We've been asked to bid on a framework tender from a regional roads authority. Their crews mow embankments, ditches and dam faces, and every year someone slips on one. They want a radio-controlled tracked mower, worked by one person standing clear, that also pushes snow off footpaths in winter so it isn't parked for five months. We'd plan on 1,000 a year.

For mowing: a 600 mm cut, with the height set by radio from 20 mm or lower up to at least 130 mm, and blade tips under 96.5 m/s. Most banks are up to 30 degrees, but some short pieces are 45, so tell me honestly what happens there. Top speed at least 3.5 km/h, with 1,000 W of traction power. Crews work six-hour days with no mains nearby; refuelling is fine. Ground pressure has to stay under 15 kPa so it doesn't rut wet turf. For snow: push 1,100 N, clear at least the machine's own track width, get within 5 mm of the paving and lift 150 mm clear. Ready to work, snow gear on and in any position, it must stay within 1,550 mm long, 1,100 wide and 650 high, and under 220 kg, for their trailers and gates.

The authority's depots charge at 24 V, and their handsets are 2.4 GHz, eight channels; it should answer at 150 m. A stop button on the machine, or a lost signal, has to cut the power to the drives and the cutter and hold the machine on the slope. Letting the button go must not restart anything. It lives outdoors in wet grass, mud and road salt. The tender also scores repair: depot mechanics should be able to change wearing parts with ordinary hand tools and standard parts.

The designer's answer:

**What the slope and the snow ask of the tracks**

I take 194 kg with the snow blade on, which weighs 1,903 N. On a 30° bank the pull is 1,903 × sin 30° = 952 N, plus about 132 N of rolling resistance at a coefficient of 0.08: 1,084 N. Pushing snow takes 1,100 + 152 = 1,252 N. On 45° it is about 1,450 N. With a grip of 0.6 the tracks can only put down 1,903 × 0.6 = 1,142 N on the level, so the snow push uses nearly all the grip there is. On a slope the same grip ends at 31°.

**Petrol for the day, electricity for the tracks**

Batteries alone would be quieter. But 2.4 kW at the cutter and 1.2 kW for the drives over six hours is 22 kWh, or some 145 kg of cells at 150 Wh/kg. That leaves only 75 kg of the 220 kg allowance for everything else. So a 4.3 kW vertical-shaft engine turns the cutter directly and a 1,500 W generator by belt. The generator feeds a 24 V battery, which drives two track motors and four actuators.

**Building the width outward from the cut**

The 600 mm blade circle gets 5 mm of room each side inside a deck 618 mm wide. The deck rises and falls between side plates 632 mm apart inside, and the tracks start 20 mm outside the plates. With tracks 150 mm wide the machine is 980 mm across.

Tracks 100 mm wide would make it narrower. At the 220 kg limit, though, they press 2,158 N / (2 × 0.1 × 0.63 m²) = 17 kPa. The 150 mm tracks press 10.1 kPa at 194 kg.

**Keeping the drives out of the mud**

A sprocket on the rear wheel's axis would leave the gear case, of 62 mm radius, only 43 mm above the ground. I raise the sprocket to z = 355, which puts the case 293 mm up and makes the track a triangle. The price is a wrap of about 95°, so only two or three of the ten teeth pull at once.

The wheels run on rigid axles, because springs would let the cut height wander. Each wheel is sand-cast iron on two 6204-2RS bearings. If the whole machine stands on two wheels, each carries about 950 N, and the track's peak pull of 900 N can add twice that pull. This is little for the pair, whose static rating is about 13 kN. The end axles slide in slots, pushed by M10 screws, to tension the track.

**Track drive: torque against need**

Each 500 W motor gives 500 / 335 rad/s = 1.49 N m at 3,200 rpm. Through a 2:1 bevel pair and a 30:1 worm at 71 % efficiency, that is 1.49 × 60 × 0.71 = 63 N m at the sprocket. The track's pitch radius is 100 mm.

| Work | Each sprocket |
|---|---|
| 30° bank | 54 N m |
| Snow push | 63 N m |
| 45° bank | 73 N m |

The first fits the rating; the second only just reaches it. The last is a short overload below the 90 N m peak. Full torque lasts to 53 rpm, or 2 km/h. Field weakening carries the motors on to 6,400 rpm, or 4 km/h.

At 80 % motor efficiency the pair draws 2 × 26 = 52 A. The generator gives 1,500 / 28 = 54 A, so at the full rating almost nothing is left to charge the battery.

At the peak the 25 mm output shaft, counted as 21 mm at its key seat, sees 16 × 90,000 / (π × 21³) = 49 MPa in torsion. The reducer's nose reaches through the side plate and puts the outer bearing 51 mm from the track's middle, which keeps the bending down. Fatigue from that bending at the key seat is still to be worked out. The sprocket is moulded in PA6-GF30 and driven through a steel hexagon, so that the key doesn't bear on plastic.

The reducer doesn't lock itself, so each motor has a spring-applied 3 N m brake. Holding on 45° needs 67 / 60 = 1.1 N m.

**A deck that stays level**

Hinging the deck at its rear edge would be simpler. But lifting the cutter by 110 mm, 319 mm ahead of that hinge, tips the deck by 20°. Instead, four equal crank arms of 160 mm carry it, the rear pair linked to the front pair by tie rods. The swing from −39.5° to +18° gives cut heights of 10 to 150 mm.

Deck, engine and generator weigh about 50 kg, so they need at most 490 × 0.16 = 78 N m. Two 1,500 N actuators with a lever of at least 68.7 mm give 206 N m. Their screws lock themselves.

The rubber apron behind the deck hangs from the frame's rear cross member, 25 mm above the ground. On the deck it would drag at cuts below 75 mm, and in reverse it could fold toward the blades. The price is a gap of 65 to 129 mm between deck and apron, which is open above.

**Cutter**

The engine is governed to 2,900 rpm: 304 rad/s × 0.302 m = 92 m/s at the tips. At 3,600 rpm it would be 114 m/s, and at 3,050 rpm the governor would have no room to overshoot. The generator is chosen to give its full 54 A at 2,900 rpm: one that fell with the speed, to 51 A, wouldn't cover the motors' 52 A.

Two blades swing on hardened shoulder bolts, so they can fold back from a stone. They are cranked down 10 mm, which brings the edges 2 mm below the lowest bolt head. Each reaches √(300² − 25²) − 185 = 114 mm from its bolt; 2 mm less would cut only 597 mm. As a blade swings, its corner comes out to 185 + √(114² + 25²) = 302 mm, 3 mm from the deck's side.

There is no clutch, so the cutter would coast after a stop. The engine therefore has a flywheel brake: a spring presses its shoe on the rim, and a 24 V magnet holds it off only while the ignition is on.

**Snow blade**

The blade is 980 mm wide, to match the tracks. Its arms pivot on the noses of the side plates. With the edge down, the push acts 289 mm below that pivot, and the two actuators work on levers of 97 mm: 1,100 × 289 / (2 × 97) = 1,640 N each. The blade's own weight brings that to about 1,900 N, so I take 3,000 N units. Their pull goes into a 40 mm square tube between the plates.

**How it is made at 1,000 a year**

That volume doesn't carry press tools for large panels. The structure is laser-cut, folded and rolled S235 with sawn tube, MIG-welded and powder-coated. Wide plates therefore stay flat or have simple bends, and closed tubes get vent holes. Pivot seats are reamed after welding. Wheels are cast with draft and then turned; axles, pulleys and hub are turned. Only the sprocket earns a mould. The turned steel parts that aren't welded in are zinc-plated against salt.

Tracks, gearmotors, actuators, engine, generator, belt, batteries, controller, bearings and nearly all fasteners are bought.

**Wiring and the stop circuit**

The electrics sit in a box at the rear, under a sealed lid. Both its vents have a mesh filter and, as mesh doesn't stop spray, a folded hood that opens downward. The receiver's aerial passes through the front wall, so that the steel doesn't enclose it. Cables run in clips inside the side plates and hang in a loop to the moving deck. The snow blade's leads part at plugs.

Both contacts of the stop button and a holding relay feed one safe rail. When it drops, the drives lose power, the track brakes and the flywheel brake close and the ignition is earthed. Only the start button brings it back.

**Assembly and service**

1. Weld and coat the frame, then press in the bushes and bolt on the rear apron.
2. Fit wheels, tensioners and the rear cranks, then gearmotors, sprockets and tracks.
3. Bolt on the blade mount and pin in the lift shaft.
4. Hang the finished deck, then fit tie rods and deck actuators.
5. Fit vent filters and hoods, electrics, batteries and lid, and last the snow blade.

Most pivots are clevis pins with R-clips. Blades, belt and bearings are standard or bolted, and need spanners, circlip pliers and a bearing puller.

**Check against the brief**

- **600 mm cut:** met. With the blades straight out the corners sweep 600 mm.
- **Cut height:** met, 10 to 150 mm where 20 to 130 mm is asked. The deck's edge hangs 7 mm below the blades, so the lowest settings suit only even ground. Whether stones fly up through the gap between deck and apron, and whether rough ground can still fold the apron toward the blades in reverse, is to be tested. If so, the gap needs a cover and the apron a stiffer hem.
- **Tip speed:** 92 m/s at the governed 2,900 rpm. The limit is reached at about 3,050 rpm, so the governor's overshoot is to be tested.
- **30° banks:** drive torque met, 54 of 63 N m at 194 kg and about 61 N m at the 220 kg limit. Grip is only just enough and is to be tested on wet grass. Until that shows a clear reserve, the machine needs the 45° banks' rope here too. The engine's data name no permitted slope, so its maker must confirm the lubrication at 30°, or we need an engine rated for it.
- **45° banks:** missed at a grip of 0.6; they need 1.0. I also estimate that the machine tips backward at about 44° with the snow blade off, so it stays on there. Engine lubrication at that angle is to be tested. The machine needs a winch roped to an anchor above the bank, which holds 2,158 × sin 45° = 1,526 N at the 220 kg limit and locks when the safe rail drops. Rope and anchor need the fivefold strength usual in lifting, as the rope may jerk; the winch's mass and place and a hitch that prevents tipping are to be worked out.
- **Speed and traction power:** met, 4 km/h against 3.5 km/h, and 2 × 500 W against 1,000 W.
- **Six-hour day:** to be tested, with refuelling.
- **Ground pressure:** met, 10.1 kPa on average and 11.4 kPa at the 220 kg limit, against 15 kPa.
- **Snow push:** drive torque to be tested. It takes 63 of 63 N m, with no margin to speak of, and at the 220 kg limit (1,100 + 0.08 × 2,158) × 0.1 / 2 = 64 N m. The reduction must therefore rise before release: 66:1 would give 70 N m and still 3.7 km/h. Grip is to be tested: 0.6 gives 1,142 N, and packed snow will give less. Each machine therefore comes with a kit of steel studs to screw into the treads in winter, which may mark the paving. They stand out by 2 mm; beyond 3 mm the blade's edge would stay more than 5 mm above it.
- **Snow width, reach and lift:** met. The blade is 980 mm wide, its edge comes to about 2 mm above level paving, or 4 mm with the studs in, and rises to about 218 mm.
- **Size:** met without the winch, which may add 156 mm to the length or, with the studs in, 78 mm to the height at most. The length is 1,320 mm with the blade's edge 30 mm up and 1,394 mm with it fully raised; width is 980 mm and height 570 mm. The limits are 1,550, 1,100 and 650 mm.
- **Mass:** to be weighed. The estimate is 194 kg without fuel, oil, cables, studs and winch, and those may add 26 kg at most.
- **24 V charging and handset:** the battery's voltage and the receiver's band and eight channels match. Pairing with their handsets, the fit of their charging plugs and the range at 150 m are to be tested.
- **Stop button:** met by the circuit for drives, engine and restart. The brakes hold the tracks, but at a grip of 0.6 the machine slides beyond 31°, so holding on 45° is missed until the winch is in. The cutter's stopping time and the reaction to a lost signal are to be tested. The model doesn't show yet what opens the holding relay when the signal is lost; the relay board needs a watchdog that does so before that test.
- **Mud, wet and salt:** to be tested. The box has two vents, so it is not watertight, though each has a filter and a hood.
- **Repair:** partly met. Blades and belt change with spanners, though the cutter hub and guard must come off before the belt; bearings need the puller. Belt and bearings are standard, but blades, their bolts, sprockets and the rear apron are our own spares. Would the authority accept those from us? The snow blade's edge strip wears too but is welded on. That is a miss, and it must become a bolted strip.

Weak spots still open: at full generator load, about 1.9 kW at the shaft, only 2.4 kW is left for cutting; if that stalls in tall wet grass, we need a bigger engine. The snow blade has no trip spring and must get one, or be shown to survive a raised slab. It doesn't angle sideways; does the authority need that? The fenders leave at least the outer 34 mm of each track uncovered and must be widened.

The model below doesn't have the higher reduction, the watchdog, the bolted edge strip, the wider fenders, the stud kit, the winch, its rope and the hitch yet, and I won't release it without them.

design.py (build123d, millimetres) builds the pieces and their assembly, and ends with product, the parts list, where each made piece names the folder of its shop programs. Its other words: bodies: what moves as one, the first standing still; joins: how the copies of a body hold; joints: a tree, each at 0 in the pose drawn; loops: pins that close a linkage; couples: gears, screws, belts and cables; rolls: how it runs on the floor; cables: drawn only; order: each copy with the way it comes from, and how far; show: about six seconds of the product at work; along: threaded on before the wire is fixed; yearly: how many are made in a year; spec: the ratings, loads, sizes and flows of such a product; drives: what moves each axis. Part 1 of 4:

FILE: design.py
"""Radio-controlled tracked slope mower, 600 mm cut, with snow blade.

x points forward, y left, z up; the origin lies on the floor under the middle axle.
Places in the side view are (x, z); a y is that of the left side, and the right side mirrors it.
"""

import math

from build123d import *


SIDES = (1, -1)
UP = (Align.CENTER, Align.CENTER, Align.MIN)
DOWN = (Align.CENTER, Align.CENTER, Align.MAX)


def polar(radius, angle, centre=(0, 0)):
    return (centre[0] + radius * math.cos(math.radians(angle)), centre[1] + radius * math.sin(math.radians(angle)))


# Stock
PLATE, THICK, SHEET, THIN = 4, 6, 3, 2
BAR_W, BAR_H, BAR_WALL = 40, 20, 2  # rectangular tube
CLEAR = {3: 3.4, 4: 4.5, 5: 5.5, 6: 6.6, 8: 9, 10: 11}
PITCH = {3: 0.5, 4: 0.7, 5: 0.8, 6: 1, 8: 1.25, 10: 1.5, 12: 1.75}
PIN_PLAY, REAMED_PLAY = 0.3, 0.1
CLINCH_HOLE, STUD_D, VENT_D = 8.7, 5, 6  # for M6 clinch nuts, M5 clinch studs, and to vent a welded tube
RIVET_NUT_D, RIVET_NUT_HOLE, RIVET_NUT_BODY, RIVET_NUT_NECK = 6, 9, 8.9, 7.2
RIVET_NUT_HEAD, RIVET_NUT_HT, RIVET_NUT_L, RIVET_NUT_TL = 13, 1.5, 15.5, 6.5  # head, its thickness, whole and threaded length

# Track
TRACK_Y, TRACK_W, LINKS = 415, 150, 32
TREAD, BAND, CORD = 13, 12, 4  # the steel cords lie CORD under the inner face
GUIDE_H, GUIDE_GAP = 22, 32
END_R, MIDDLE_R, ROOT_R = 80, 65, 96
FRONT_AXLE = (310, TREAD + BAND + END_R)
MIDDLE_AXLE = (0, TREAD + BAND + MIDDLE_R)
REAR_AXLE = (-320, TREAD + BAND + END_R)
SPROCKET = (-198, 355)

# Sprocket and hub
TEETH, TOOTH_H, SPOKES, SPOKE_W, SPOKE_TURN = 10, 9, 4, 26, 35
RIM_W, RIM_R, NAVE_R, NAVE_W, NYLON_WALL, DRAFT = 20, 80, 35, 40, 3.5, 1
HUB_AF, HUB_L = 36, 40.6
SHAFT_D, KEY_W, KEY_H, KEY_SUNK, KEYWAY_TO = 25, 8, 7, 4, 15.8  # DIN 6885
END_WASHER_D, END_WASHER_T = 46, THICK

# Wheels: two 6204-2RS bearings each
BEARING_D, BEARING_OD, BEARING_W = 20, 47, 14
BEARING_SEAT = BEARING_OD - 0.02  # N7, as the outer ring turns under the load
WHEEL_W, WHEEL_RIM, WHEEL_WEB, WHEEL_HUB_D, WHEEL_HUB_L = 30, 8, 8, 62, 50
SLEEVE_D, SLEEVE_BORE, SLEEVE_L, WHEEL_LIP_D, LEAD_IN = 26, 20.2, 12, 40, 0.6
CIRCLIP_T, CIRCLIP_GROOVE, CIRCLIP_SLOT, CIRCLIP_PLAY = 1.75, 49.5, 1.85, 0.3  # DIN 472
AXLE_BORE, AXLE_THREAD, WHEEL_SET_PLAY = 8.5, 22, 0.5  # a wheel set slips between the cheeks, and its bolts draw them in

# Side plates
SIDE_Y = 320
INNER_Y = SIDE_Y - PLATE
NOSE_X, NOSE_TOP, NOSE_LOW, CHEST_X, SIDE_LOW, STEP_X, HEEL_X = 454, 326, 264, 290, 120, 149, -336
FENDER_CENTRE, FENDER_R, FENDER_FRONT, FENDER_REAR, FENDER_Y = (-600, -1035), 1600, 136, -318, 456
BOX_TOP, WALL_X = 542, -321  # WALL_X is the bulkhead's rear face
KNEE = (-401, BOX_TOP)
LID_SLOPE, LID_BACK, FLOOR_SLOPE = 210, 266, -11.5  # directions in the side view
BROW = polar(138, LID_SLOPE, KNEE)
TAIL = polar(198, LID_BACK, BROW)
VENT, VENT_RINGS, VENT_SLOT, FAN_PITCH = (-415, 373), (20, 34, 48), 7, 105
HOOD_HALF, HOOD_FOOT, HOOD_H = 45, 60, 40  # its feet pass behind the track
SOCKET, SOCKET_CUT, SOCKET_PITCH = (-415, 493), (27.5, 20), 40
CLIP_PLACES = [(x, 262) for x in (-70, 90, 250)]

# Track beams and tensioners
BEAM_TOP, BEAM_LOW, BEAM_GAP, BEAM_END, BEAM_TOP_END, BEAM_NOSE_R = 142, 62, 62, 372, 328, 35
BEAM_Y, WEB_Y = TRACK_Y + BEAM_GAP / 2 + PLATE, TRACK_Y - BEAM_GAP / 2 - PLATE
WINDOW_W, WINDOW_L, NOTCH_X, SLOT_X, SLOT_L = 38, 125, 200, 315, 70
GUSSET_XS, GUSSET_H, GUSSET_W = (190, -5, -249), 98, 58
LUG_X, TENSION_OFF, TENSION_L, YOKE_BACK = 224, 13, 120, 22

# Cross members and rollover beam
CROSS, CROSS_WALL = 40, 2.5
CROSS_X, CROSS_Z = NOSE_X - CROSS / 2, NOSE_TOP - CROSS / 2
REAR_CROSS = (-305, 146)  # ties the side plates together behind the deck
MOUNT_YS, MOUNT_HALF, MOUNT_T = (-175, -50, 50, 175), 275, 5
CROSS_SLEEVE_D, CROSS_SLEEVE_HOLE, CROSS_VENT_Y = 16, 16.25, 280
ROLL_X, ROLL_TOP, ROLL_HALF, ROLL_LEAN = -90, 570, 248, 34
ROLL_LEG = (INNER_Y - ROLL_HALF) / math.sin(math.radians(ROLL_LEAN))

# Rear box and what it holds
TOP_LIP, LOW_LIP, LEDGE_W, LID_RADIUS = 34, 40, 16, 5.5
LID_SCREW_YS, TOP_SCREW_IN, LOW_SCREW_IN, LID_PEG_YS = (-285, -95, 95, 285), 13, 20, (-190, 190)
LID_SEAT = THIN + RIVET_NUT_HT  # the lid bears on its nuts' heads, which leave the seal three quarters of its thickness
SEAL_W, SEAL_T, SEAL_IN = 9, 2, 2
BATTERY, BATTERY_Y, TRAY_Z = (77, 181, 167), 90.5, 256
BATTERY_PLAY, BATTERY_PAD, BATTERY_STOP = 2, (28, 15, 3), (12, 300)
STRAP_W, STRAP_FOOT = 36, 38
STRAP_BOLTS = [(s * BATTERY_Y, TRAY_Z + BATTERY[2] + 21) for s in SIDES]
BOARD, BOARD_CORNER, BOARD_AT, STANDOFF = (140, 90, 1.6), 3, (0, 476), 8
BOARD_MOUNTS = [*[(65 * i, 40 * j) for i in SIDES for j in SIDES], (0, 40), (12, -40)]  # it fits one way only
PLUGS = {  # on the relay board
    "left deck": (-50, -35), "right deck": (-40, -35), "left blade": (-13, -35), "right blade": (-3, -35), "engine": (29, -35), "supply": (54, -29),
    "lid": (-51, 33), "control": (-34.5, 33), "controller": (-19.5, 33), "receiver": (16, 33), "fan": (54, 29),
}
CONTACTOR_AT, BREAKER_AT, RECTIFIER_AT, RECEIVER_AT = (235, 435), (235, 352), (-240, 372), (-145, 490)
FUSE_BOX_AT, STARTER_FUSE_AT = (232, 280), (-240, 456)
UNIT_PITCH, RECTIFIER_PITCH, RECEIVER_PITCH, UNIT_FOOT = 66, 100, 54, 4
GROMMETS = [(215, 495), (-215, 495), (292, 268), (-292, 268), (-205, 275), (-245, 275)]
BUNDLES = {  # the cables in each kind of grommet: diameter, and place across and up
    "motor": [(8, 2.8, 0), (5, -4.2, 0), (3, -1.6, 5)], "actuator": [(5, 0, 2.5), (5, 0, -2.5)], "loom": [(7, -3.5, -0.4), (7, 3.5, -0.4), (5, 0, 4.5)], "generator": [(10, 0, 0)],
}
FILTER_T = 3
CONTROLLER_UP, CONTROLLER_HOLES = 153, (50, 176)
STOP_Y, BUTTON_YS, PANEL_DOWN = 234, (170, 125), 68

# Gearmotors
GEAR_CENTRES, GEAR_DEPTH, GEAR_R, GEAR_NOSE_D, GEAR_BOLT_R = 125, 70, 62, 60, 48
MOTOR_SQUARE, MOTOR_L = 110, 76
WORM_CENTRES, WORM_PLANE, WORM_RATIO = 40, -39, 30
WORM_SHANK_D, WORM_ROOT_L = 19, 38
THRUST_BORE, THRUST_OD, THRUST_W, THRUST_Z = 15, 35, 15.9, 37  # a double-row angular contact bearing 3202 holds the worm both ways
BEVEL_MODULE, PINION_TEETH, BEVEL_TEETH = 1.5, 15, 30  # a hardened spiral pair between motor and worm
BEVEL_RATIO = BEVEL_TEETH // PINION_TEETH
GEAR_RATIO, GEAR_EFFICIENCY = BEVEL_RATIO * WORM_RATIO, 0.71
MOTOR_WATTS, MOTOR_RPM, MOTOR_TOP_RPM = 500, 3200, 6400  # full torque up to the first speed, full power from there to the second
STATOR_L, BRAKE_D, BRAKE_L, BRAKE_TORQUE = 28, 71, 19, 3
WORM_LEAN = math.degrees(math.asin(WORM_CENTRES / GEAR_CENTRES))
HUB_SEAT = TRACK_Y - HUB_L / 2 - INNER_Y

# Deck lift
FRONT_PIVOT, REAR_PIVOT, ARM_PIVOT = (344, 304), (32, 304), (389, 291)
PIVOT_D, BOSS_D, BOSS_L, BUSH_D, BUSH_L, BUSH_FLANGE = 16, 30, 24, 18, 12, 1
BOSS_PILOT_D, BOSS_PILOT_L = 25, PLATE - BUSH_FLANGE  # the outer bush lies flush with the side plate
PUSH_PIN, TUBE_AT, TIE_AT, HANG_PIN = polar(82, 88), polar(118, 72), polar(55, 72), polar(160, 194)  # from the pivot
CRANK_Y, HANGER_Y, BALL_W, FORK_PLAY = 284, 277, 15, 0.8
ROD_Y = CRANK_Y - BALL_W / 2
CHEEK_YS = (323, CRANK_Y - BALL_W - FORK_PLAY - THICK)
TUBE_D, TUBE_WALL, TUBE_HALF = 22, 3, 335
PIN_D, HANG_D, ROD_END_L, ROD_END_THREAD = 8, 10, 36, 14
TIE_ROD_L = FRONT_PIVOT[0] - REAR_PIVOT[0] - 2 * (ROD_END_L - ROD_END_THREAD)
DECK_ANCHOR, DECK_ACTUATOR_Y = (136, 357), 306.5
LIFT_RANGE = [-39.5, 18]  # cut height 10 to 150

# Actuators
DECK_ACTUATOR, BLADE_ACTUATOR = (1500, 8), (3000, 4)  # N and mm/s: one motor and case, geared for each job
RETRACTED, STROKE, EYE_W, FORK_GAP, BARREL_END, MOTOR_OFF = 158, 80, 18, 19, 140, 39

# Deck and cutter
CUTTER_X, CUT_D, CUT_Z = 101, 600, 100
DECK_TOP, DECK_LOW, DECK_HALF, DECK_FRONT, DECK_REAR = 190, 93, 309, 452, -218
DECK_UNDER = DECK_TOP - PLATE
ENGINE_BOLTS = [polar(101.5, a) for a in (0, 120, 240)]
PULLEY_D, PULLEY_L, PULLEY_TOP, BELT_LENGTH, BELT_W, BELT_H, BELT_OVER = 90, 22, 183, 740, 13, 8, 3.3  # section A
BELT_CENTRES = (BELT_LENGTH - math.pi * PULLEY_D) / 2
GENERATOR_X, GENERATOR_PITCH = CUTTER_X - BELT_CENTRES, (80, 136)
BELT_TAKE_UP, BELT_SLACK = 23, 20  # the generator's travel back and forward, to ISO 155
SKIRT_X = DECK_REAR + 6  # its rear face
GUARD_FROM, GUARD_TO, GUARD_HALF, GUARD_DEPTH, FOOT = SKIRT_X + SHEET + 0.5, 195, 55, 43, 22
GUARD_FOOT_FROM = -50  # leaves the generator's bolts free
GUARD_BOLTS = [(x, s * (GUARD_HALF + 12)) for x in (-20, 180) for s in SIDES]
COVER_HALF, COVER_L, COVER_H = 84, 150, 122
COVER_BOLTS = [(GENERATOR_X + x, s * (COVER_HALF + 12)) for x in (-50, 50) for s in SIDES]
LOOM_CLIP_X, LOOM_Y = -70, GROMMETS[4][0]
CARRIER_Z, SWING_R, DRIVE_R, SPIGOT_D, SWING_D = 115, 185, 34, 36, 16
KNIFE_DROP = 10  # the blades are cranked down, so that their edges run below every bolt
CUTTER_HUB_L = PULLEY_TOP - PULLEY_L - CARRIER_Z - THICK
FLAP_AT, FLAP_SLOPE, FLAP_W, FLAP_BOLT = (455, 187), -35, 40, (440, 166)
FLAP_PLAY = 0.5  # each side: the coated flap slips into the deck, and its bolts draw ears and walls together
FLAP_HALF = DECK_HALF - PLATE - FLAP_PLAY
CHAINS, CHAIN_PITCH, CHAIN_LINKS, LINK_L, LINK_W, LINK_D = 24, 25, 4, 22, 13, 3
APRON_HALF, APRON_T, APRON_LOW, APRON_Z, APRON_BAR = 300, 4, 25, REAR_CROSS[1], 20  # the rubber guard behind the deck
APRON_BOLTS = [(y, 0) for y in (-270, -90, 90, 270)]

# Snow blade
BLADE_CENTRE, BLADE_R, BLADE_HALF, BLADE_TOP, BLADE_SEAM, STRIP_W = (979, 235), 280, 490, 160, 218, 42
BACK_R = BLADE_R + PLATE
ARM_Y, ROUND_BRACE, BOX_BRACE, BRACE_D = SIDE_Y + 1, (464, 252), (560, 210), 20
BRACE_HALF = ARM_Y + THICK + 2
TOP_BAR, TOP_BAR_AT, TOP_BAR_HALF = 25, 163, 400
BLADE_ANCHOR, BLADE_PIN, BLADE_ACTUATOR_Y = (481, 357), (680, 292), 245
BLADE_RANGE = [-25, 4]


def shifted(point, by):
    return (point[0] + by[0], point[1] + by[1])


def heading(start, end):
    return math.degrees(math.atan2(end[1] - start[1], end[0] - start[0]))


def spot(point, y):
    """A place of the side view, at y."""
    return (point[0], y, point[1])


def seat(origin, way, x_dir=None):
    """Puts a piece's origin at a point, with its z along the way."""
    return Location(Plane(origin=origin, x_dir=x_dir, z_dir=way))


def upright(side, y, thickness, at=(0, 0), turn=0):
    """Stands a flat piece up in the side view, from y outward."""
    return seat(spot(at, side * y + thickness * (side > 0)), (0, -1, 0), (1, 0, 0)) * Rot(0, 0, turn)


def outward(side, point, y, turn=0):
    """Puts a round piece on an axis along y, with its z pointing out of that side."""
    return seat(spot(point, side * y), (0, side, 0), spot(polar(1, turn), 0))


def inward(side, point, y, turn=0):
    return outward(side, point, y, turn) * Rot(180, 0, 0)


def on_wall(at, off=0):
    """On the bulkhead's rear face, at (y, z)."""
    return seat((WALL_X - off, *at), (-1, 0, 0), (0, -1, 0))


def on_lid(down, y):
    """On the lid's sloping panel."""
    return seat(spot(polar(down, LID_SLOPE, KNEE), y), spot(polar(1, LID_SLOPE - 90), 0), (0, 1, 0))


def on_back(up, y):
    """On the lid's rear wall."""
    return seat(spot(polar(-up, LID_BACK, TAIL), y), spot(polar(1, LID_BACK - 90), 0), (0, 1, 0))


def under_lid(depth, down, up):
    """The lid's line at a depth, from so far down its slope round the brow to so far above the tail."""
    half_turn = (LID_BACK - LID_SLOPE) / 2
    brow = polar(depth / math.cos(math.radians(half_turn)), LID_SLOPE + half_turn + 90, BROW)
    return [polar(depth, LID_SLOPE + 90, polar(down, LID_SLOPE, KNEE)), brow, polar(depth, LID_BACK + 90, polar(-up, LID_BACK, TAIL))]


def floor_point(x):
    """On the underside of the rear box."""
    return (x, TAIL[1] + (x - TAIL[0]) * math.tan(math.radians(FLOOR_SLOPE)))


def fender_point(x):
    return (x, FENDER_CENTRE[1] + math.sqrt(FENDER_R**2 - (x - FENDER_CENTRE[0]) ** 2))


def blade_point(angle, radius=BACK_R):
    """On the back of the snow blade, from the arms' pivot."""
    return polar(radius, angle, from_pivot(BLADE_CENTRE))


def from_pivot(point):
    return (point[0] - ARM_PIVOT[0], point[1] - ARM_PIVOT[1])


def wrapped(circles, grow=0):
    """The outline of a band drawn round circles (x, y, radius), given anticlockwise."""
    following = circles[1:] + circles[:1]
    normals = [heading(a, b) - math.degrees(math.acos((a[2] - b[2]) / math.dist(a[:2], b[:2]))) for a, b in zip(circles, following)]
    with BuildSketch() as outline:
        with BuildLine():
            for k, (a, b) in enumerate(zip(circles, following)):
                CenterArc(a[:2], a[2] + grow, normals[k - 1], (normals[k] - normals[k - 1]) % 360)
                Line(polar(a[2] + grow, normals[k], a), polar(b[2] + grow, normals[k], b))
        make_face()
    return outline.sketch


def corner_at(shape, point):
    return shape.vertices().sort_by_distance((*point, 0))[0]


def rounded_outline(corners):
    """A polygon; a corner given as (x, y, radius) is rounded."""
    with BuildSketch() as outline:
        Polygon(*[c[:2] for c in corners], align=None)
        for c in corners:
            if len(c) == 3:
                fillet(corner_at(outline, c[:2]), c[2])
    return outline.sketch


def folded(points, thickness, radius=None):
    """The section of a folded sheet. The metal lies left of the points; inside radii are one thickness unless given."""
    inside = radius or thickness
    ways = [heading(a, b) for a, b in zip(points, points[1:])]
    near, far = [points[0]], [polar(thickness, ways[0] + 90, points[0])]
    for point, before, after in zip(points[1:], ways, ways[1:]):
        turn = (after - before + 180) % 360 - 180
        near.append((*point, inside + thickness * (turn > 0)))
        far.append((*polar(thickness / math.cos(math.radians(turn / 2)), before + turn / 2 + 90, point), inside + thickness * (turn < 0)))
    return rounded_outline([*near, points[-1], polar(thickness, ways[-1] + 90, points[-1]), *far[::-1]])


def box_section(width, height, wall):
    with BuildSketch() as section:
        RectangleRounded(width, height, 2 * wall)
        RectangleRounded(width - 2 * wall, height - 2 * wall, wall, mode=Mode.SUBTRACT)
    return section.sketch


def keyed_bore():
    """Bore and keyway for the 25 mm shafts; the key lies toward +x."""
    with BuildSketch() as bore:
        Circle(SHAFT_D / 2)
        Rectangle(KEYWAY_TO, KEY_W, align=(Align.MIN, Align.CENTER))
    return bore.sketch


def bore_mouth():
    """The lead-in of such a bore, under z = 0."""
    with BuildPart() as mouth:
        Cone(SHAFT_D / 2 - 0.5, SHAFT_D / 2 + 0.5, 1, align=DOWN)
    return mouth.part


FLOOR_CORNER = polar(LID_SEAT / math.sin(math.radians(FLOOR_SLOPE - LID_BACK)), FLOOR_SLOPE, TAIL)
ON_FLOOR = seat(spot(polar(SHEET, FLOOR_SLOPE + 90, polar(-CONTROLLER_UP, FLOOR_SLOPE, floor_point(WALL_X))), 0), spot(polar(1, FLOOR_SLOPE + 90), 0), spot(polar(1, FLOOR_SLOPE), 0))
GEAR_BOLTS = [polar(GEAR_BOLT_R, a, SPROCKET) for a in (0, 90, 180, 270)]
FAN_SCREWS = [shifted(VENT, (i * FAN_PITCH / 2, j * FAN_PITCH / 2)) for i in SIDES for j in SIDES]
SOCKET_SCREWS = [shifted(SOCKET, (i * SOCKET_PITCH / 2, 0)) for i in SIDES]
BOARD_SCREWS = [shifted(BOARD_AT, (-x, y)) for x, y in BOARD_MOUNTS]  # seen from behind
UNIT_STUDS = [shifted(at, (0, i * pitch / 2)) for at, pitch in ((CONTACTOR_AT, UNIT_PITCH), (BREAKER_AT, UNIT_PITCH), (RECTIFIER_AT, RECTIFIER_PITCH)) for i in SIDES]
UNIT_STUDS += [shifted(at, (i * UNIT_PITCH / 2, 0)) for at in (FUSE_BOX_AT, STARTER_FUSE_AT) for i in SIDES]
RECEIVER_SCREWS = [shifted(RECEIVER_AT, (i * RECEIVER_PITCH / 2, 0)) for i in SIDES]
CONTROLLER_STUDS = [ON_FLOOR * Pos(i * CONTROLLER_HOLES[0] / 2, j * CONTROLLER_HOLES[1] / 2) for i in SIDES for j in SIDES]
TOP_LID_SCREWS = [on_lid(TOP_SCREW_IN, y) for y in LID_SCREW_YS]
LOW_LID_SCREWS = [on_back(LOW_SCREW_IN, y) for y in LID_SCREW_YS]
LID_PEGS = [on_lid(TOP_SCREW_IN, y) for y in LID_PEG_YS]  # the lid hangs on these while its screws are out


# Frame


def make_right_side_plate():
    heel, crest = floor_point(HEEL_X + 5), fender_point(FENDER_REAR)
    with BuildPart() as plate:
        with BuildSketch() as outline:
            with BuildLine():
                Polyline(
                    crest, (FENDER_REAR, BOX_TOP), KNEE, BROW, TAIL, heel, (HEEL_X, SIDE_LOW), (CHEST_X, SIDE_LOW), (CHEST_X, NOSE_LOW),
                    (NOSE_X, NOSE_LOW), (NOSE_X, NOSE_TOP), (STEP_X, NOSE_TOP), (STEP_X, DECK_ANCHOR[1] + 8), fender_point(FENDER_FRONT),
                )
                RadiusArc(fender_point(FENDER_FRONT), crest, -FENDER_R)
            make_face()
            for corner, radius in (((CHEST_X, NOSE_LOW), 30), ((NOSE_X, NOSE_LOW), 8), ((STEP_X, NOSE_TOP), 8), (heel, 12), (BROW, 4), (TAIL, 4)):
                fillet(corner_at(outline, corner), radius)
        extrude(amount=PLATE)
        with Locations(FRONT_PIVOT, REAR_PIVOT, ARM_PIVOT):
            Hole((BOSS_PILOT_D + PIN_PLAY) / 2)
        with Locations(DECK_ANCHOR):
            Hole((PIN_D + PIN_PLAY) / 2)
        with Locations(SPROCKET):
            Hole((GEAR_NOSE_D + PIN_PLAY) / 2)  # pilot of the gearmotor's nose
        with Locations(*GEAR_BOLTS):
            Hole(CLEAR[8] / 2)
        with Locations(*CLIP_PLACES):
            Hole(STUD_D / 2)  # for the cable clips
        with Locations((ROLL_X, ROLL_TOP - 118)):
            Hole(VENT_D / 2)  # vents the rollover beam
        with Locations(*FAN_SCREWS):
            Hole(CLEAR[4] / 2)  # for the vent's filter and hood
        with BuildSketch():  # round vent of the rear box
            with Locations(VENT):
                Circle(VENT_SLOT)
            for ring, radius in enumerate(VENT_RINGS):
                gap = math.degrees((VENT_SLOT + 6) / radius)
                for k in range(3):
                    SlotArc(CenterArc(VENT, radius, 120 * k + 60 * ring + 30 + gap / 2, 120 - gap, mode=Mode.PRIVATE), VENT_SLOT)
        extrude(amount=PLATE, mode=Mode.SUBTRACT)
    return plate.part


def make_left_side_plate():
    with BuildPart() as plate:
        add(make_right_side_plate())
        with BuildSketch():
            with Locations(SOCKET):
                RectangleRounded(*SOCKET_CUT, 2)
        extrude(amount=PLATE, mode=Mode.SUBTRACT)
        with Locations(*SOCKET_SCREWS):
            Hole(3 / 2)  # M3
    return plate.part


def axle_holes():
    with BuildSketch() as holes:
        with Locations(MIDDLE_AXLE):
            Circle(CLEAR[10] / 2)
        with Locations(*[(s * SLOT_X, FRONT_AXLE[1]) for s in SIDES]):
            SlotOverall(SLOT_L, CLEAR[10])
    return holes.sketch


def beam_cheek(top):
    """Side view of a beam's flange, with its round ends."""
    with BuildSketch() as cheek:
        with Locations((0, BEAM_LOW + BEAM_NOSE_R)):
            SlotOverall(2 * BEAM_END, 2 * BEAM_NOSE_R)
        with Locations((0, BEAM_LOW)):
            Rectangle(2 * BEAM_TOP_END, top - BEAM_LOW, align=(Align.CENTER, Align.MIN))
        add(axle_holes(), mode=Mode.SUBTRACT)
    return cheek.sketch


def make_track_beam():
    """Its origin lies on the floor, in the side plate's outer face."""
    width, middle = BEAM_Y - SIDE_Y, TRACK_Y - SIDE_Y
    with BuildPart() as beam:
        extrude(Plane.YZ * folded([(width, BEAM_TOP - 3 * PLATE), (width, BEAM_TOP), (0, BEAM_TOP)], PLATE), BEAM_TOP_END, both=True)
        with BuildSketch(Plane.XY.offset(BEAM_TOP)):  # windows for the wheels
            with Locations((0, middle)):
                SlotOverall(WINDOW_L, WINDOW_W)
            with Locations(*[(s * BEAM_TOP_END, middle) for s in SIDES]):
                SlotOverall(2 * (BEAM_TOP_END - NOTCH_X), WINDOW_W)
        extrude(amount=-PLATE, mode=Mode.SUBTRACT)
        extrude(Plane.XZ.offset(-width) * beam_cheek(BEAM_TOP - 2 * PLATE), PLATE, dir=(0, -1, 0))
    return beam.part


def make_beam_web():
    """Carries the inner ends of the axles; welded in against gauge blocks at the three stations"""
    with BuildPart() as web:
        extrude(beam_cheek(BEAM_TOP - PLATE), PLATE, dir=(0, 0, 1))
    return web.part


def make_gusset():
    with BuildPart() as gusset:
        with BuildSketch():
            with BuildLine():
                Polyline((6, GUSSET_H), (0, GUSSET_H), (0, 8), (8, 0), (GUSSET_W, 0), (GUSSET_W, 6))
                RadiusArc((GUSSET_W, 6), (6, GUSSET_H), 130)
            make_face()
        extrude(amount=THICK)
    return gusset.part


def make_tension_lug():
    with BuildPart() as lug:
        extrude(rounded_outline([(0, -15), (2 * TENSION_OFF, -15, 5), (2 * TENSION_OFF, 15, 5), (0, 15)]), THICK, dir=(0, 0, 1))
        with Locations((TENSION_OFF, 0)):
            Hole(CLEAR[10] / 2)
    return lug.part


CROSS_VENTS = [(0, s * CROSS_VENT_Y, -CROSS / 2) for s in SIDES]
MOUNT_BOLTS = [*[seat((0, y, 0), (1, 0, 0)) for y in MOUNT_YS], Pos()]  # from the middle of the cross member


def cross_tube():
    """Square tube with two vents underneath"""
    with BuildPart() as member:
        extrude(Plane.XZ * box_section(CROSS, CROSS, CROSS_WALL), INNER_Y, both=True)
        with Locations(*CROSS_VENTS):
            Hole(VENT_D / 2, 2 * CROSS_WALL)
    return member.part


def make_rear_cross_member():
    with BuildPart() as member:
        add(cross_tube())
        with Locations(*[seat((CROSS / 2, y, 0), (1, 0, 0)) for y, _ in APRON_BOLTS]):
            Hole(RIVET_NUT_HOLE / 2, 2 * CROSS_WALL)  # for the apron
    return member.part


def make_cross_member():
    with BuildPart() as member:
        add(cross_tube())
        with Locations(*MOUNT_BOLTS):
            Hole(CROSS_SLEEVE_HOLE / 2, CROSS)
    return member.part


def make_cross_sleeve():
    """Keeps a bolt from crushing the cross member"""
    return round_tube(CROSS_SLEEVE_D, (CROSS_SLEEVE_D - CLEAR[8]) / 2, CROSS / 2)


ROLL_MITRE = (90 - ROLL_LEAN) / 2


def mitred_bar(start, end, start_mitre, end_mitre):
    """Rectangular tube along y; start and end are measured on its top face, at z = 0."""
    with BuildPart() as bar:
        extrude(Plane.XZ * Pos(0, -BAR_H / 2) * box_section(BAR_W, BAR_H, BAR_WALL), 2 * end, both=True)
        split(bisect_by=Plane((0, start, 0), z_dir=(0, *polar(1, start_mitre))))
        split(bisect_by=Plane((0, end, 0), z_dir=(0, *polar(1, 180 - end_mitre))))
    return bar.part


def make_rollover_beam():
    return mitred_bar(-ROLL_HALF, ROLL_HALF, ROLL_MITRE, ROLL_MITRE)


def make_rollover_leg():
    return mitred_bar(0, ROLL_LEG, ROLL_MITRE, ROLL_LEAN - 90)


def make_bulkhead():
    """Front wall and roof of the rear box, with a lip for the lid."""
    lip = under_lid(LID_SEAT, TOP_LIP, LOW_LIP)[0]
    knee = (KNEE[0] + LID_SEAT / math.sin(math.radians(LID_SLOPE - 180)), BOX_TOP)
    front = WALL_X + SHEET
    with BuildPart() as wall:
        extrude(Plane.XZ * folded([(front, floor_point(WALL_X)[1] - 3), (front, BOX_TOP), knee, lip], SHEET), INNER_Y, both=True)
        for d, places in ((20, GROMMETS), (10, [RECEIVER_AT]), (CLINCH_HOLE, STRAP_BOLTS), (STUD_D, UNIT_STUDS), (3, BOARD_SCREWS + RECEIVER_SCREWS)):  # M3 is tapped
            with Locations(*[on_wall(at) for at in places]):
                Hole(d / 2, 2 * SHEET)
        for d, places in ((RIVET_NUT_HOLE, TOP_LID_SCREWS), (STUD_D, LID_PEGS)):
            with Locations(*places):
                Hole(d / 2, LID_SEAT + 2 * SHEET)
    return wall.part


def make_box_floor():
    start = polar(-SHEET * math.tan(math.radians(-FLOOR_SLOPE)), FLOOR_SLOPE, floor_point(WALL_X))
    with BuildPart() as floor:
        extrude(Plane.XZ * folded([under_lid(LID_SEAT, TOP_LIP, LOW_LIP)[-1], FLOOR_CORNER, start], SHEET), INNER_Y, both=True)
        with Locations(*CONTROLLER_STUDS):
            Hole(STUD_D / 2, 2 * SHEET)
        with Locations(*LOW_LID_SCREWS):
            Hole(RIVET_NUT_HOLE / 2, LID_SEAT + 2 * SHEET)
        with Locations(*[ON_FLOOR * Pos(CONTROLLER_UP - 14, s * 250) for s in SIDES]):
            Hole(8 / 2, 2 * SHEET)  # drains
    return floor.part


def make_lid_ledge():
    """Runs along a side plate from lip to lip, under the lid's seal"""
    with BuildPart() as ledge:
        extrude(Plane.XZ * folded(under_lid(LID_SEAT, TOP_LIP, LOW_LIP), THIN), LEDGE_W / 2, both=True)
    return ledge.part


TRAY_DEPTH = (TRAY_Z - THIN - floor_point(WALL_X)[1] - SHEET / math.cos(math.radians(FLOOR_SLOPE))) / math.tan(math.radians(-FLOOR_SLOPE))


def make_battery_tray():
    """A level shelf from the bulkhead to the sloping floor, welded from below"""
    half = BATTERY_Y + BATTERY[1] / 2 + THIN + BATTERY_PLAY
    with BuildPart() as tray:
        extrude(Plane.YZ * folded([(-half, 25), (-half, -THIN), (half, -THIN), (half, 25)], THIN), TRAY_DEPTH, dir=(-1, 0, 0))
    return tray.part


def make_battery_stop():
    """Holds the batteries' feet on a climb"""
    with BuildPart() as stop:
        Box(*BATTERY_STOP, THICK, align=(Align.MAX, Align.CENTER, Align.MIN))
    return stop.part


def make_left_fender():
    with BuildSketch() as plan:
        with BuildLine():
            Polyline((FENDER_REAR, FENDER_Y - 6), (FENDER_REAR, INNER_Y), (FENDER_FRONT, INNER_Y), (FENDER_FRONT, INNER_Y + 14))
            nose = TangentArc((FENDER_FRONT, INNER_Y + 14), (62, FENDER_Y - 22), tangent=(0, 1))
            flank = TangentArc(nose @ 1, (-40, FENDER_Y), tangent=nose % 1)
            Line(flank @ 1, (FENDER_REAR, FENDER_Y - 6))
        make_face()
    with BuildLine(Plane.XZ) as arch:
        RadiusArc(fender_point(FENDER_FRONT + 10), fender_point(FENDER_REAR - 10), -FENDER_R)
    underside = Face.extrude(arch.edge(), (0, 2 * FENDER_Y, 0)) & extrude(plan.sketch, 2 * BOX_TOP, dir=(0, 0, 1))
    with BuildPart() as fender:
        thicken(underside.faces()[0], SHEET, normal_override=(0, 0, 1))
    return fender.part


def make_right_fender():
    left = make_left_fender()
    with BuildPart() as fender:
        mirror(left, Plane.XZ)
    return fender.part


def make_pivot_boss():
    """Its pilot stands in the side plate, so that a reamer passes from outside; a bush goes in at each end."""
    with BuildPart() as boss:
        Cylinder(BOSS_D / 2, BOSS_L, align=UP)
        Cylinder(BOSS_PILOT_D / 2, BOSS_PILOT_L, align=DOWN)
        Hole(BUSH_D / 2)  # H7
        levels = boss.edges().filter_by(GeomType.CIRCLE).group_by(Axis.Z)
        chamfer(levels[0] + levels[-1], 0.5)
    return boss.part


def make_actuator_bracket():
    """With the side plate it forms a fork for the actuator's rear eye. Its z runs inward."""
    depth = FORK_GAP + PLATE
    with BuildPart() as bracket:
        extrude(Plane.XZ * folded([(11, depth), (-30, depth), (-30, 0)], PLATE), 12, both=True)
        Hole((PIN_D + PIN_PLAY) / 2, 2 * depth)
        fillet(bracket.edges().filter_by(Axis.Z).group_by(Axis.X)[-1], 8)
    return bracket.part


def make_lid():
    with BuildPart() as lid:
        extrude(Plane.XZ * folded([KNEE, BROW, TAIL], THIN, LID_RADIUS), INNER_Y - 1, both=True)
        with Locations(*TOP_LID_SCREWS, *LOW_LID_SCREWS, *LID_PEGS):
            Hole(8 / 2, 2 * THIN)
        with Locations(on_lid(PANEL_DOWN, STOP_Y)):
            Hole(22.3 / 2, 2 * THIN)  # IEC 60947-5-1, 22 mm
        with Locations(*[on_lid(PANEL_DOWN, y) for y in BUTTON_YS]):
            Hole(19.2 / 2, 2 * THIN)  # power and start buttons
    return lid.part


def make_lid_seal():
    """Foam tape laid all round under the lid, inside its screws and pegs; drawn free"""
    half, down, up = INNER_Y - LEDGE_W + SEAL_IN, TOP_LIP - SEAL_IN, LOW_LIP - SEAL_IN
    with BuildPart() as seal:
        extrude(Plane.XZ * folded(under_lid(THIN, down - SEAL_W, up - SEAL_W), SEAL_T, LID_RADIUS - SEAL_T), half + SEAL_W, both=True)
        extrude(Plane.XZ * folded(under_lid(0, down, up), 4 * SEAL_T, THIN), half, both=True, mode=Mode.SUBTRACT)
    return seal.part


def make_vent_hood():
    """Stands over a vent with its x up, open below; the vent's screws hold its feet"""
    half, crown = HOOD_HALF - THIN, HOOD_H - THIN
    with BuildPart() as hood:
        extrude(Plane.YZ * folded([(-HOOD_FOOT, 0), (-half, 0), (-half, crown), (half, crown), (half, 0), (HOOD_FOOT, 0)], THIN), HOOD_FOOT, both=True)
        with GridLocations(FAN_PITCH, FAN_PITCH, 2, 2):
            Hole(CLEAR[4] / 2, 2 * THIN)
    return hood.part


def make_hood_top():
    """Welded into a hood's upper end"""
    half, crown = HOOD_HALF - THIN, HOOD_H - THIN
    with BuildPart() as top:
        extrude(rounded_outline([(-half, 0), (half, 0), (half, crown, THIN), (-half, crown, THIN)]), THIN, dir=(0, 0, 1))
    return top.part


def make_battery_strap():
    """Pressed down on a battery and clamped in its slot"""
    depth = BATTERY[0] + BATTERY_PLAY
    with BuildPart() as strap:
        extrude(Plane.XZ * folded([(-depth, -22), (-depth, 0), (0, 0), (0, STRAP_FOOT)], PLATE), STRAP_W / 2, both=True)
        with BuildSketch(Plane.YZ):
            with Locations((0, STRAP_BOLTS[0][1] - TRAY_Z - BATTERY[2])):
                SlotCenterToCenter(4, CLEAR[6], rotation=90)
        extrude(amount=-PLATE, mode=Mode.SUBTRACT)
    return strap.part


# Undercarriage

BEARING_ZS = [BEAM_GAP / 2 - WHEEL_SET_PLAY - k * (SLEEVE_L + BEARING_W) for k in (2, 1)]  # from the middle of the track, outward
CIRCLIP_Z = BEARING_ZS[1] + BEARING_W + CIRCLIP_PLAY
COLLAR_L = BEARING_ZS[0] + BEAM_GAP / 2
AXLE_L = BEAM_GAP - WHEEL_SET_PLAY - 0.5  # short, so that the bolts clamp the bearings


def wheel_blank(radius, stock=0):
    """The casting: hub, web and rim, with 3 degrees of draft."""
    hub, rim = WHEEL_HUB_D / 2, radius - WHEEL_RIM
    half = [(hub - 1, WHEEL_HUB_L / 2 + stock), (hub, WHEEL_WEB / 2, 4), (rim, WHEEL_WEB / 2, 4), (rim + 0.5, WHEEL_W / 2), (radius + stock, WHEEL_W / 2)]
    crown = [(radius + 1.25 * stock, 0)] if stock else []
    with BuildPart() as blank:
        revolve(Plane.XZ * rounded_outline([(0, half[0][1]), *half, *crown, *[(p[0], -p[1], *p[2:]) for p in half[::-1]], (0, -half[0][1])]), Axis.Z)
    return blank.part


def wheel(radius):
    with BuildPart() as disc:
        add(wheel_blank(radius))
        chamfer(disc.edges().filter_by(GeomType.CIRCLE).group_by(SortBy.RADIUS)[-1], 1)
        Hole(WHEEL_LIP_D / 2)
        with Locations((0, 0, BEARING_ZS[0])):
            Cylinder(BEARING_SEAT / 2, WHEEL_HUB_L, align=UP, mode=Mode.SUBTRACT)
        with Locations((0, 0, CIRCLIP_Z)):
            Cylinder(CIRCLIP_GROOVE / 2, CIRCLIP_SLOT, align=UP, mode=Mode.SUBTRACT)
        chamfer(disc.edges().group_by(Axis.Z)[-1].sort_by(SortBy.RADIUS)[0], 0.5)
    return disc.part


def make_end_wheel():
    return wheel(END_R)


def make_middle_wheel():
    return wheel(MIDDLE_R)


def make_axle():
    with BuildPart() as axle:
        Cylinder(SLEEVE_D / 2, COLLAR_L, align=UP)
        Cylinder(BEARING_D / 2, AXLE_L, align=UP)
        chamfer(axle.edges().group_by(Axis.Z)[-1], 1)
        chamfer(axle.edges().group_by(Axis.Z)[0], LEAD_IN)
        Hole(AXLE_BORE / 2)
        with Locations((0, 0, 0), (0, 0, AXLE_L)):
            Hole(10 / 2, AXLE_THREAD)  # M10
    return axle.part


def make_axle_sleeve():
    with BuildPart() as sleeve:
        Cylinder(SLEEVE_D / 2, SLEEVE_L, align=UP)
        chamfer(sleeve.edges().filter_by(GeomType.CIRCLE), LEAD_IN)
        Hole(SLEEVE_BORE / 2)
    return sleeve.part


def make_tension_yoke():
    """Lies under the axle bolt; its leg stands toward -x."""
    with BuildPart() as yoke:
        extrude(Plane.XZ * folded([(-YOKE_BACK, 24), (-YOKE_BACK, 0), (15, 0)], PLATE), 15, both=True)
        Hole(CLEAR[10] / 2)
    return yoke.part


def sprocket_outline():
    """The toothed rim, and the windows between the spokes."""
    with BuildSketch() as rim:
        Circle(ROOT_R)
        with PolarLocations(0, TEETH, 90):
            Polygon((ROOT_R - 3, -13), (ROOT_R + TOOTH_H, -5.5), (ROOT_R + TOOTH_H, 5.5), (ROOT_R - 3, 13), align=None)
    with BuildSketch() as windows:
        Circle(RIM_R)
        Circle(NAVE_R + 0.5, mode=Mode.SUBTRACT)
        with PolarLocations(0, SPOKES // 2, SPOKE_TURN, 180):
            Rectangle(2 * ROOT_R, SPOKE_W, mode=Mode.SUBTRACT)
        fillet(windows.vertices(), 6)
    return rim.sketch, windows.sketch


def hexagon(across_flats):
    with BuildSketch() as outline:
        RegularPolygon(across_flats / 2, 6, major_radius=False, rotation=90)
    return outline.sketch


def make_sprocket():
    """Ribbed on both faces of a middle web, and parted there."""
    rim, windows = sprocket_outline()
    cored, ribs = offset(rim, -NYLON_WALL, kind=Kind.INTERSECTION), offset(windows, NYLON_WALL - 0.6)
    rim_face, nave_face, web = (Plane.XY.offset(width / 2) for width in (RIM_W, NAVE_W, NYLON_WALL))
    depth, lean = (RIM_W - NYLON_WALL) / 2, NAVE_W / 2 * math.tan(math.radians(DRAFT))
    with BuildPart() as pockets:
        extrude(rim_face * cored, depth, dir=(0, 0, -1), taper=DRAFT)
        extrude(web * ribs, depth, dir=(0, 0, 1), taper=DRAFT, mode=Mode.SUBTRACT)
    with BuildPart() as sprocket:
        extrude(rim, RIM_W / 2, dir=(0, 0, 1), taper=DRAFT)
        extrude(rim_face * windows, RIM_W / 2, dir=(0, 0, -1), taper=DRAFT, mode=Mode.SUBTRACT)
        add(pockets.part, mode=Mode.SUBTRACT)
        Cone(NAVE_R, NAVE_R - lean, NAVE_W / 2, align=UP)
        with Locations(web):
            Cone(NAVE_R - NYLON_WALL, NAVE_R - NYLON_WALL + lean, NAVE_W / 2, align=UP, mode=Mode.SUBTRACT)
        extrude(hexagon(HUB_AF + 2 * NYLON_WALL), NAVE_W / 2, taper=DRAFT)
        extrude(nave_face * hexagon(HUB_AF + 0.45), -NAVE_W / 2, taper=DRAFT / 2, mode=Mode.SUBTRACT)
        mirror(about=Plane.XY)
    return sprocket.part


def make_sprocket_hub():
    """Hexagon bar that carries the torque from the key into the nylon"""
    with BuildPart() as hub:
        extrude(Rot(0, 0, 90) * hexagon(HUB_AF), HUB_L)
        extrude(keyed_bore(), HUB_L, mode=Mode.SUBTRACT)
        add(Rot(180, 0, 0) * bore_mouth(), mode=Mode.SUBTRACT)
    return hub.part


def make_end_washer():
    with BuildPart() as washer:
        Cylinder(END_WASHER_D / 2, END_WASHER_T, align=UP)
        Hole(CLEAR[10] / 2)
    return washer.part


def make_track():
    """Endless rubber track with steel cords and core bars, drawn in the side view on its wheels."""
    wheels = [(*FRONT_AXLE, END_R), (*SPROCKET, ROOT_R), (*REAR_AXLE, END_R)]
    cords = wrapped(wheels, CORD).wire()
    first = cords.param_at_point((*polar(ROOT_R + CORD, 90, SPROCKET), 0))
    inside = Vector(0, SPROCKET[1] / 2)

    def station(link):
        """On the band's inner face: z outward, y along the track."""
        u = (first + link / LINKS) % 1
        out = cords.tangent_at(u).cross(Vector(0, 0, 1))
        out = out if out.dot(cords.position_at(u) - inside) > 0 else -out
        return seat(cords.position_at(u) - out * CORD, out, (0, 0, 1))

    half = [(7, 24), (7, 11), (14, 10), (23, 1), (30, 1), (30, -21), (15, -21), (7, -9)]
    with BuildPart() as block:
        with BuildSketch(Plane.XY.offset(BAND - 3)):
            Polygon(*half[::-1], *[(-x, y) for x, y in half], align=None)
        extrude(amount=TREAD + 3, taper=8)
    with BuildPart() as guide:
        with BuildSketch(Plane.XY.offset(1.5)):
            Rectangle(15, 22)
        with BuildSketch(Plane.XY.offset(-GUIDE_H)):
            Rectangle(8, 11)
        loft()
    bars = [station(k + 0.5) for k in range(LINKS)]
    crown = extrude(wrapped(wheels, BAND + TREAD), TRACK_W, both=True)
    blocks = [(bar * Pos(s * (TRACK_W / 2 - 31), 0) * block.part) & crown for bar in bars for s in SIDES]
    guides = [bar * Pos(s * (GUIDE_GAP + 15) / 2, 0) * guide.part for bar in bars for s in SIDES]
    with BuildPart() as rib:
        with Locations((0, 0, -1)):
            Box(TRACK_W / 2 - 38, 9, 2, align=UP)
    ribs = [bar * Pos(s * (TRACK_W / 4 + 16), 0) * rib.part for bar in bars for s in SIDES]  # over the core bars
    with BuildPart() as slit:
        with BuildSketch(Plane.XY.offset(BAND - 1.5)):
            Polygon((0, -10), (3.5, 0), (0, 10), (-3.5, 0), align=None)
        extrude(amount=3)
    with BuildPart() as track:
        with BuildSketch():
            add(wrapped(wheels, BAND))
            add(wrapped(wheels), mode=Mode.SUBTRACT)
        extrude(amount=TRACK_W / 2, both=True)
        with Locations(*[station(k) for k in range(LINKS)]):
            Box(RIM_W + 2, 31, 2 * (TOOTH_H + 0.8), mode=Mode.SUBTRACT)  # pockets for the sprocket's teeth
        add([station(k) * slit.part for k in range(LINKS)], mode=Mode.SUBTRACT)  # down the middle of the tread
        add(blocks + guides + ribs, clean=False)
    return track.part


# Deck lift


def crank(upper_arm):
    """A bell crank about its pivot, with reamed pin holes."""
    hub = (0, 0, 22)
    with BuildPart() as lever:
        with BuildSketch() as outline:
            add(wrapped([hub, *upper_arm]))
            add(wrapped([hub, (*HANG_PIN, 15)]))
            fillet(corner_at(outline, (-22, 18)), 20)
        extrude(amount=THICK)
        for at, d in (((0, 0), PIVOT_D), (PUSH_PIN, PIN_D), (HANG_PIN, HANG_D)):
            with Locations(at):
                Hole((d + REAMED_PLAY) / 2)
    return lever.part


def make_front_crank():
    with BuildPart() as lever:
        add(crank([(*TUBE_AT, 17), (*PUSH_PIN, 14)]))
        with Locations(TUBE_AT):
            Hole((TUBE_D + PIN_PLAY) / 2)
    return lever.part


def make_rear_crank():
    return crank([(*PUSH_PIN, 14)])


def make_crank_cheek():
    with BuildPart() as cheek:
        extrude(wrapped([(*TUBE_AT, 17), (*PUSH_PIN, 14), (*TIE_AT, 12)]), THICK, dir=(0, 0, 1))
        for at, d in ((TUBE_AT, TUBE_D), (PUSH_PIN, PIN_D)):
            with Locations(at):
                Hole((d + PIN_PLAY) / 2)
    return cheek.part


TIE_D, TIE_L = 12, CHEEK_YS[0] - CRANK_Y - THICK


def make_cheek_tie():
    with BuildPart() as tie:
        Cylinder(TIE_D / 2, TIE_L, align=UP)
    return tie.part


FORK_BOSS_L = (TIE_L - FORK_GAP) / 2


def make_fork_boss():
    """Centres an actuator's eye between crank and cheek"""
    return round_tube(CROSS_SLEEVE_D, (CROSS_SLEEVE_D - CLEAR[8]) / 2, FORK_BOSS_L / 2)


def round_tube(d, wall, half_length):
    with BuildPart() as tube:
        Cylinder(d / 2, 2 * half_length)
        Hole(d / 2 - wall)
    return tube.part


def make_lift_tube():
    return round_tube(TUBE_D, TUBE_WALL, TUBE_HALF)


ROD_D, ROD_THREAD = 8, 22

def make_tie_rod():
    """Bright bar with an M8 thread cut at each end."""
    with BuildPart() as rod:
        Cylinder(ROD_D / 2, TIE_ROD_L, align=UP)
        chamfer(rod.edges().filter_by(GeomType.CIRCLE), 1)
    return rod.part


# Deck and cutter

HANGER_PINS = [shifted(pivot, HANG_PIN) for pivot in (FRONT_PIVOT, REAR_PIVOT)]
GENERATOR_BOLTS = [(GENERATOR_X + i * GENERATOR_PITCH[0] / 2, j * GENERATOR_PITCH[1] / 2) for i in SIDES for j in SIDES]
CLIP_D, LOOM_D = 10, 14
CLIP_SIZES = {CLIP_D: (13, 5.3, 285), LOOM_D: (14, 6.5, 292)}  # P-clips: to the screw; the liner's straight and its arc
LOOM_STUD = (LOOM_CLIP_X, LOOM_Y - CLIP_SIZES[LOOM_D][0])


def make_deck():
    with BuildPart() as deck:
        section = folded([(DECK_HALF, DECK_LOW), (DECK_HALF, DECK_TOP), (-DECK_HALF, DECK_TOP), (-DECK_HALF, DECK_LOW)], PLATE)
        extrude(Plane.YZ.offset(DECK_REAR) * section, DECK_FRONT - DECK_REAR, dir=(1, 0, 0))
        fillet(deck.edges().filter_by(Axis.Y).group_by(Axis.Z)[0].group_by(Axis.X)[-1], 20)
        with BuildSketch(Plane.XY.offset(DECK_TOP)):
            with Locations((CUTTER_X, 0)):
                Circle(80.4 / 2)  # pilot of the engine
                with Locations(*ENGINE_BOLTS):
                    Circle(CLEAR[8] / 2)
            for width, places in ((40, [(GENERATOR_X, 0)]), (CLEAR[8], GENERATOR_BOLTS)):  # the generator slides to tension its belt
                with Locations(*[(x + (BELT_SLACK - BELT_TAKE_UP) / 2, y) for x, y in places]):
                    SlotCenterToCenter(BELT_SLACK + BELT_TAKE_UP, width)
            with Locations(*GUARD_BOLTS, *COVER_BOLTS):
                Circle(CLINCH_HOLE / 2)
            with Locations(LOOM_STUD):
                Circle(STUD_D / 2)
        extrude(amount=-PLATE, mode=Mode.SUBTRACT)
        with Locations(seat(spot(FLAP_BOLT, 0), (0, 1, 0))):
            Hole(CLEAR[8] / 2, 2 * DECK_HALF)
    return deck.part


def make_deck_skirt():
    """Closes the deck's rear"""
    half, height = DECK_HALF - PLATE, DECK_UNDER - DECK_LOW
    with BuildPart() as skirt:
        extrude(rounded_outline([(-half, 0), (half, 0), (half, height, PLATE), (-half, height, PLATE)]), SHEET, dir=(0, 0, 1))
    return skirt.part


APRON_OUTLINE = [(s * APRON_HALF, y, 5) for s, y in ((-1, APRON_LOW - APRON_Z), (1, APRON_LOW - APRON_Z), (1, APRON_BAR / 2 + 3), (-1, APRON_BAR / 2 + 3))]


def make_rear_apron():
    """Hangs from the rear cross member against feet and thrown stones"""
    with BuildPart() as apron:
        extrude(rounded_outline(APRON_OUTLINE), APRON_T, dir=(0, 0, 1))
        with Locations(*APRON_BOLTS):
            Hole((RIVET_NUT_HEAD + 1) / 2)  # round the heads of the rivet nuts
    return apron.part


def make_apron_bar():
    """Clamps the apron to the rear cross member"""
    with BuildPart() as bar:
        with BuildSketch():
            RectangleRounded(2 * APRON_HALF, APRON_BAR, 3)
        extrude(amount=SHEET)
        with Locations(*APRON_BOLTS):
            Hole(CLEAR[6] / 2)
    return bar.part


def make_deck_hanger():
    drop = HANGER_PINS[0][1] - DECK_TOP
    with BuildPart() as hanger:
        with BuildSketch():
            Circle(15)
            Polygon((-30, -drop), (30, -drop), polar(15, 11), polar(15, 169), align=None)
        extrude(amount=THICK)
        Hole((HANG_D + PIN_PLAY) / 2)
    return hanger.part


FLAP = seat(spot(FLAP_AT, 0), spot(polar(1, FLAP_SLOPE + 90), 0), spot(polar(1, FLAP_SLOPE), 0))
CHAIN_AT = polar(SHEET + LINK_D / 2, FLAP_SLOPE - 90, polar(FLAP_W + 7, FLAP_SLOPE, FLAP_AT))  # where the second link hangs in the first


def make_front_flap():
    """Its x runs down the slope; two ears reach back inside the deck."""
    half, bend = FLAP_HALF, 2 * SHEET
    bolt = polar(math.dist(FLAP_AT, FLAP_BOLT), heading(FLAP_AT, FLAP_BOLT) - FLAP_SLOPE)
    with BuildPart() as flap:
        extrude(Plane.YZ * folded([(half, -bend - 4), (half, 0), (-half, 0), (-half, -bend - 4)], SHEET), FLAP_W, dir=(1, 0, 0))
        with BuildSketch(Plane.XZ.offset(-half), Plane.XZ.offset(half - SHEET)):
            Polygon((0, -bend - 4), polar(11, 135, bolt), polar(11, 270, bolt), (FLAP_W, bolt[1] - 11), (FLAP_W, -bend - 4), align=None)
            with Locations(bolt):
                Circle(11)
                Circle(CLEAR[8] / 2, mode=Mode.SUBTRACT)
        extrude(amount=SHEET)
    return flap.part


def hat(half, height, length, bolts):
    """A top-hat section along x that stands on z = 0."""
    half -= THIN
    with BuildPart() as cover:
        foot = half + THIN + FOOT
        extrude(Plane.YZ * folded([(-foot, 0), (-half, 0), (-half, height - THIN), (half, height - THIN), (half, 0), (foot, 0)], THIN), length / 2, both=True)
        with Locations(*bolts):
            Hole(CLEAR[6] / 2, 2 * THIN)
    return cover.part


GUARD_X = (GUARD_FROM + GUARD_TO) / 2


def make_belt_guard():
    """Boxes in the belt under the deck, between the skirt and its own end plate"""
    length, cut_at = GUARD_TO - GUARD_FROM, GUARD_FOOT_FROM - GUARD_X
    with BuildPart() as guard:
        add(hat(GUARD_HALF, GUARD_DEPTH, length, [(x - GUARD_X, y) for x, y in GUARD_BOLTS]))
        with Locations((CUTTER_X - GUARD_X, 0)):
            Hole(48 / 2)
        with Locations((cut_at, 0)):
            Box(length, 2 * (GUARD_HALF + FOOT), 3 * THIN, align=(Align.MAX, Align.CENTER, Align.MIN), mode=Mode.SUBTRACT)
        with Locations(*[(-length / 2, s * (GUARD_HALF - THIN / 2)) for s in SIDES]):  # behind the feet its walls run straight up to the deck
            Box(length / 2 + cut_at - THIN, THIN, 3 * THIN, align=(Align.MIN, Align.CENTER, Align.MIN))
    return guard.part


def make_guard_end():
    """Welded into the guard's front mouth"""
    half, height = GUARD_HALF - THIN, GUARD_DEPTH - THIN
    with BuildPart() as end:
        extrude(rounded_outline([(-half, 0, THIN), (half, 0, THIN), (half, height), (-half, height)]), THIN, dir=(0, 0, 1))
    return end.part


def make_generator_cover():
    """Open at both ends for cooling air"""
    return hat(COVER_HALF, COVER_H, COVER_L, [(x - GENERATOR_X, y) for x, y in COVER_BOLTS])


GROOVE_DEPTH, BELT_FLANK = 13, 17  # ISO 4183: a groove of 34 degrees


def vee(depth):
    """The belt's section from the pulley's rim inward."""
    rim, narrow = PULLEY_D / 2 + BELT_OVER, BELT_W / 2 - depth * math.tan(math.radians(BELT_FLANK))
    return [(rim, -BELT_W / 2), (rim, BELT_W / 2), (rim - depth, narrow), (rim - depth, -narrow)]


def make_pulley():
    """For an A-section V-belt"""
    with BuildPart() as pulley:
        Cylinder(PULLEY_D / 2 + BELT_OVER, PULLEY_L)
        revolve(Plane.XZ * rounded_outline(vee(GROOVE_DEPTH)), Axis.Z, mode=Mode.SUBTRACT)
        extrude(keyed_bore(), PULLEY_L, both=True, mode=Mode.SUBTRACT)
        add(Pos(0, 0, PULLEY_L / 2) * bore_mouth(), mode=Mode.SUBTRACT)
    return pulley.part


HUB_FLANGE_D, HUB_FLANGE_T, HUB_NECK_D, HUB_FILLET, SPIGOT_L = 86, 10, 42, 3, THICK + 0.3  # the end washer bears on the spigot


def make_cutter_hub():
    """Its flange bears on the carrier at z = 0"""
    with BuildPart() as hub:
        Cylinder(HUB_FLANGE_D / 2, HUB_FLANGE_T, align=UP)
        Cylinder(HUB_NECK_D / 2, CUTTER_HUB_L, align=UP)
        fillet(hub.edges().group_by(Axis.Z)[2].sort_by(SortBy.RADIUS)[0], HUB_FILLET)
        Cylinder(SPIGOT_D / 2, SPIGOT_L, align=DOWN)
        chamfer(hub.edges().group_by(Axis.Z)[0], 0.5)
        extrude(keyed_bore(), CUTTER_HUB_L, both=True, mode=Mode.SUBTRACT)
        add(Pos(0, 0, CUTTER_HUB_L) * bore_mouth(), mode=Mode.SUBTRACT)
        with Locations((0, DRIVE_R), (0, -DRIVE_R)):
            Hole(8 / 2)  # M8
    return hub.part


def make_blade_carrier():
    """A flat bar with a swinging blade at each end"""
    with BuildPart() as carrier:
        extrude(wrapped([(SWING_R, 0, 24), (0, 0, 48), (-SWING_R, 0, 24), (0, 0, 48)]), THICK, dir=(0, 0, 1))
        Hole((SPIGOT_D + PIN_PLAY) / 2)
        with Locations((0, DRIVE_R), (0, -DRIVE_R)):
            Hole(CLEAR[8] / 2)
        with Locations((SWING_R, 0), (-SWING_R, 0)):
            Hole(12.5 / 2)
    return carrier.part


KNIFE_HALF, KNIFE_EDGE, KNIFE_ANGLE, KNIFE_LAND = 25, 60, 25, 0.5
CRANK_FROM, CRANK_ANGLE, CRANK_RADIUS = 22, 25, 3 * PLATE
KNIFE_L = math.sqrt((CUT_D / 2) ** 2 - KNIFE_HALF**2) - SWING_R  # straight out, its corners sweep the full cut
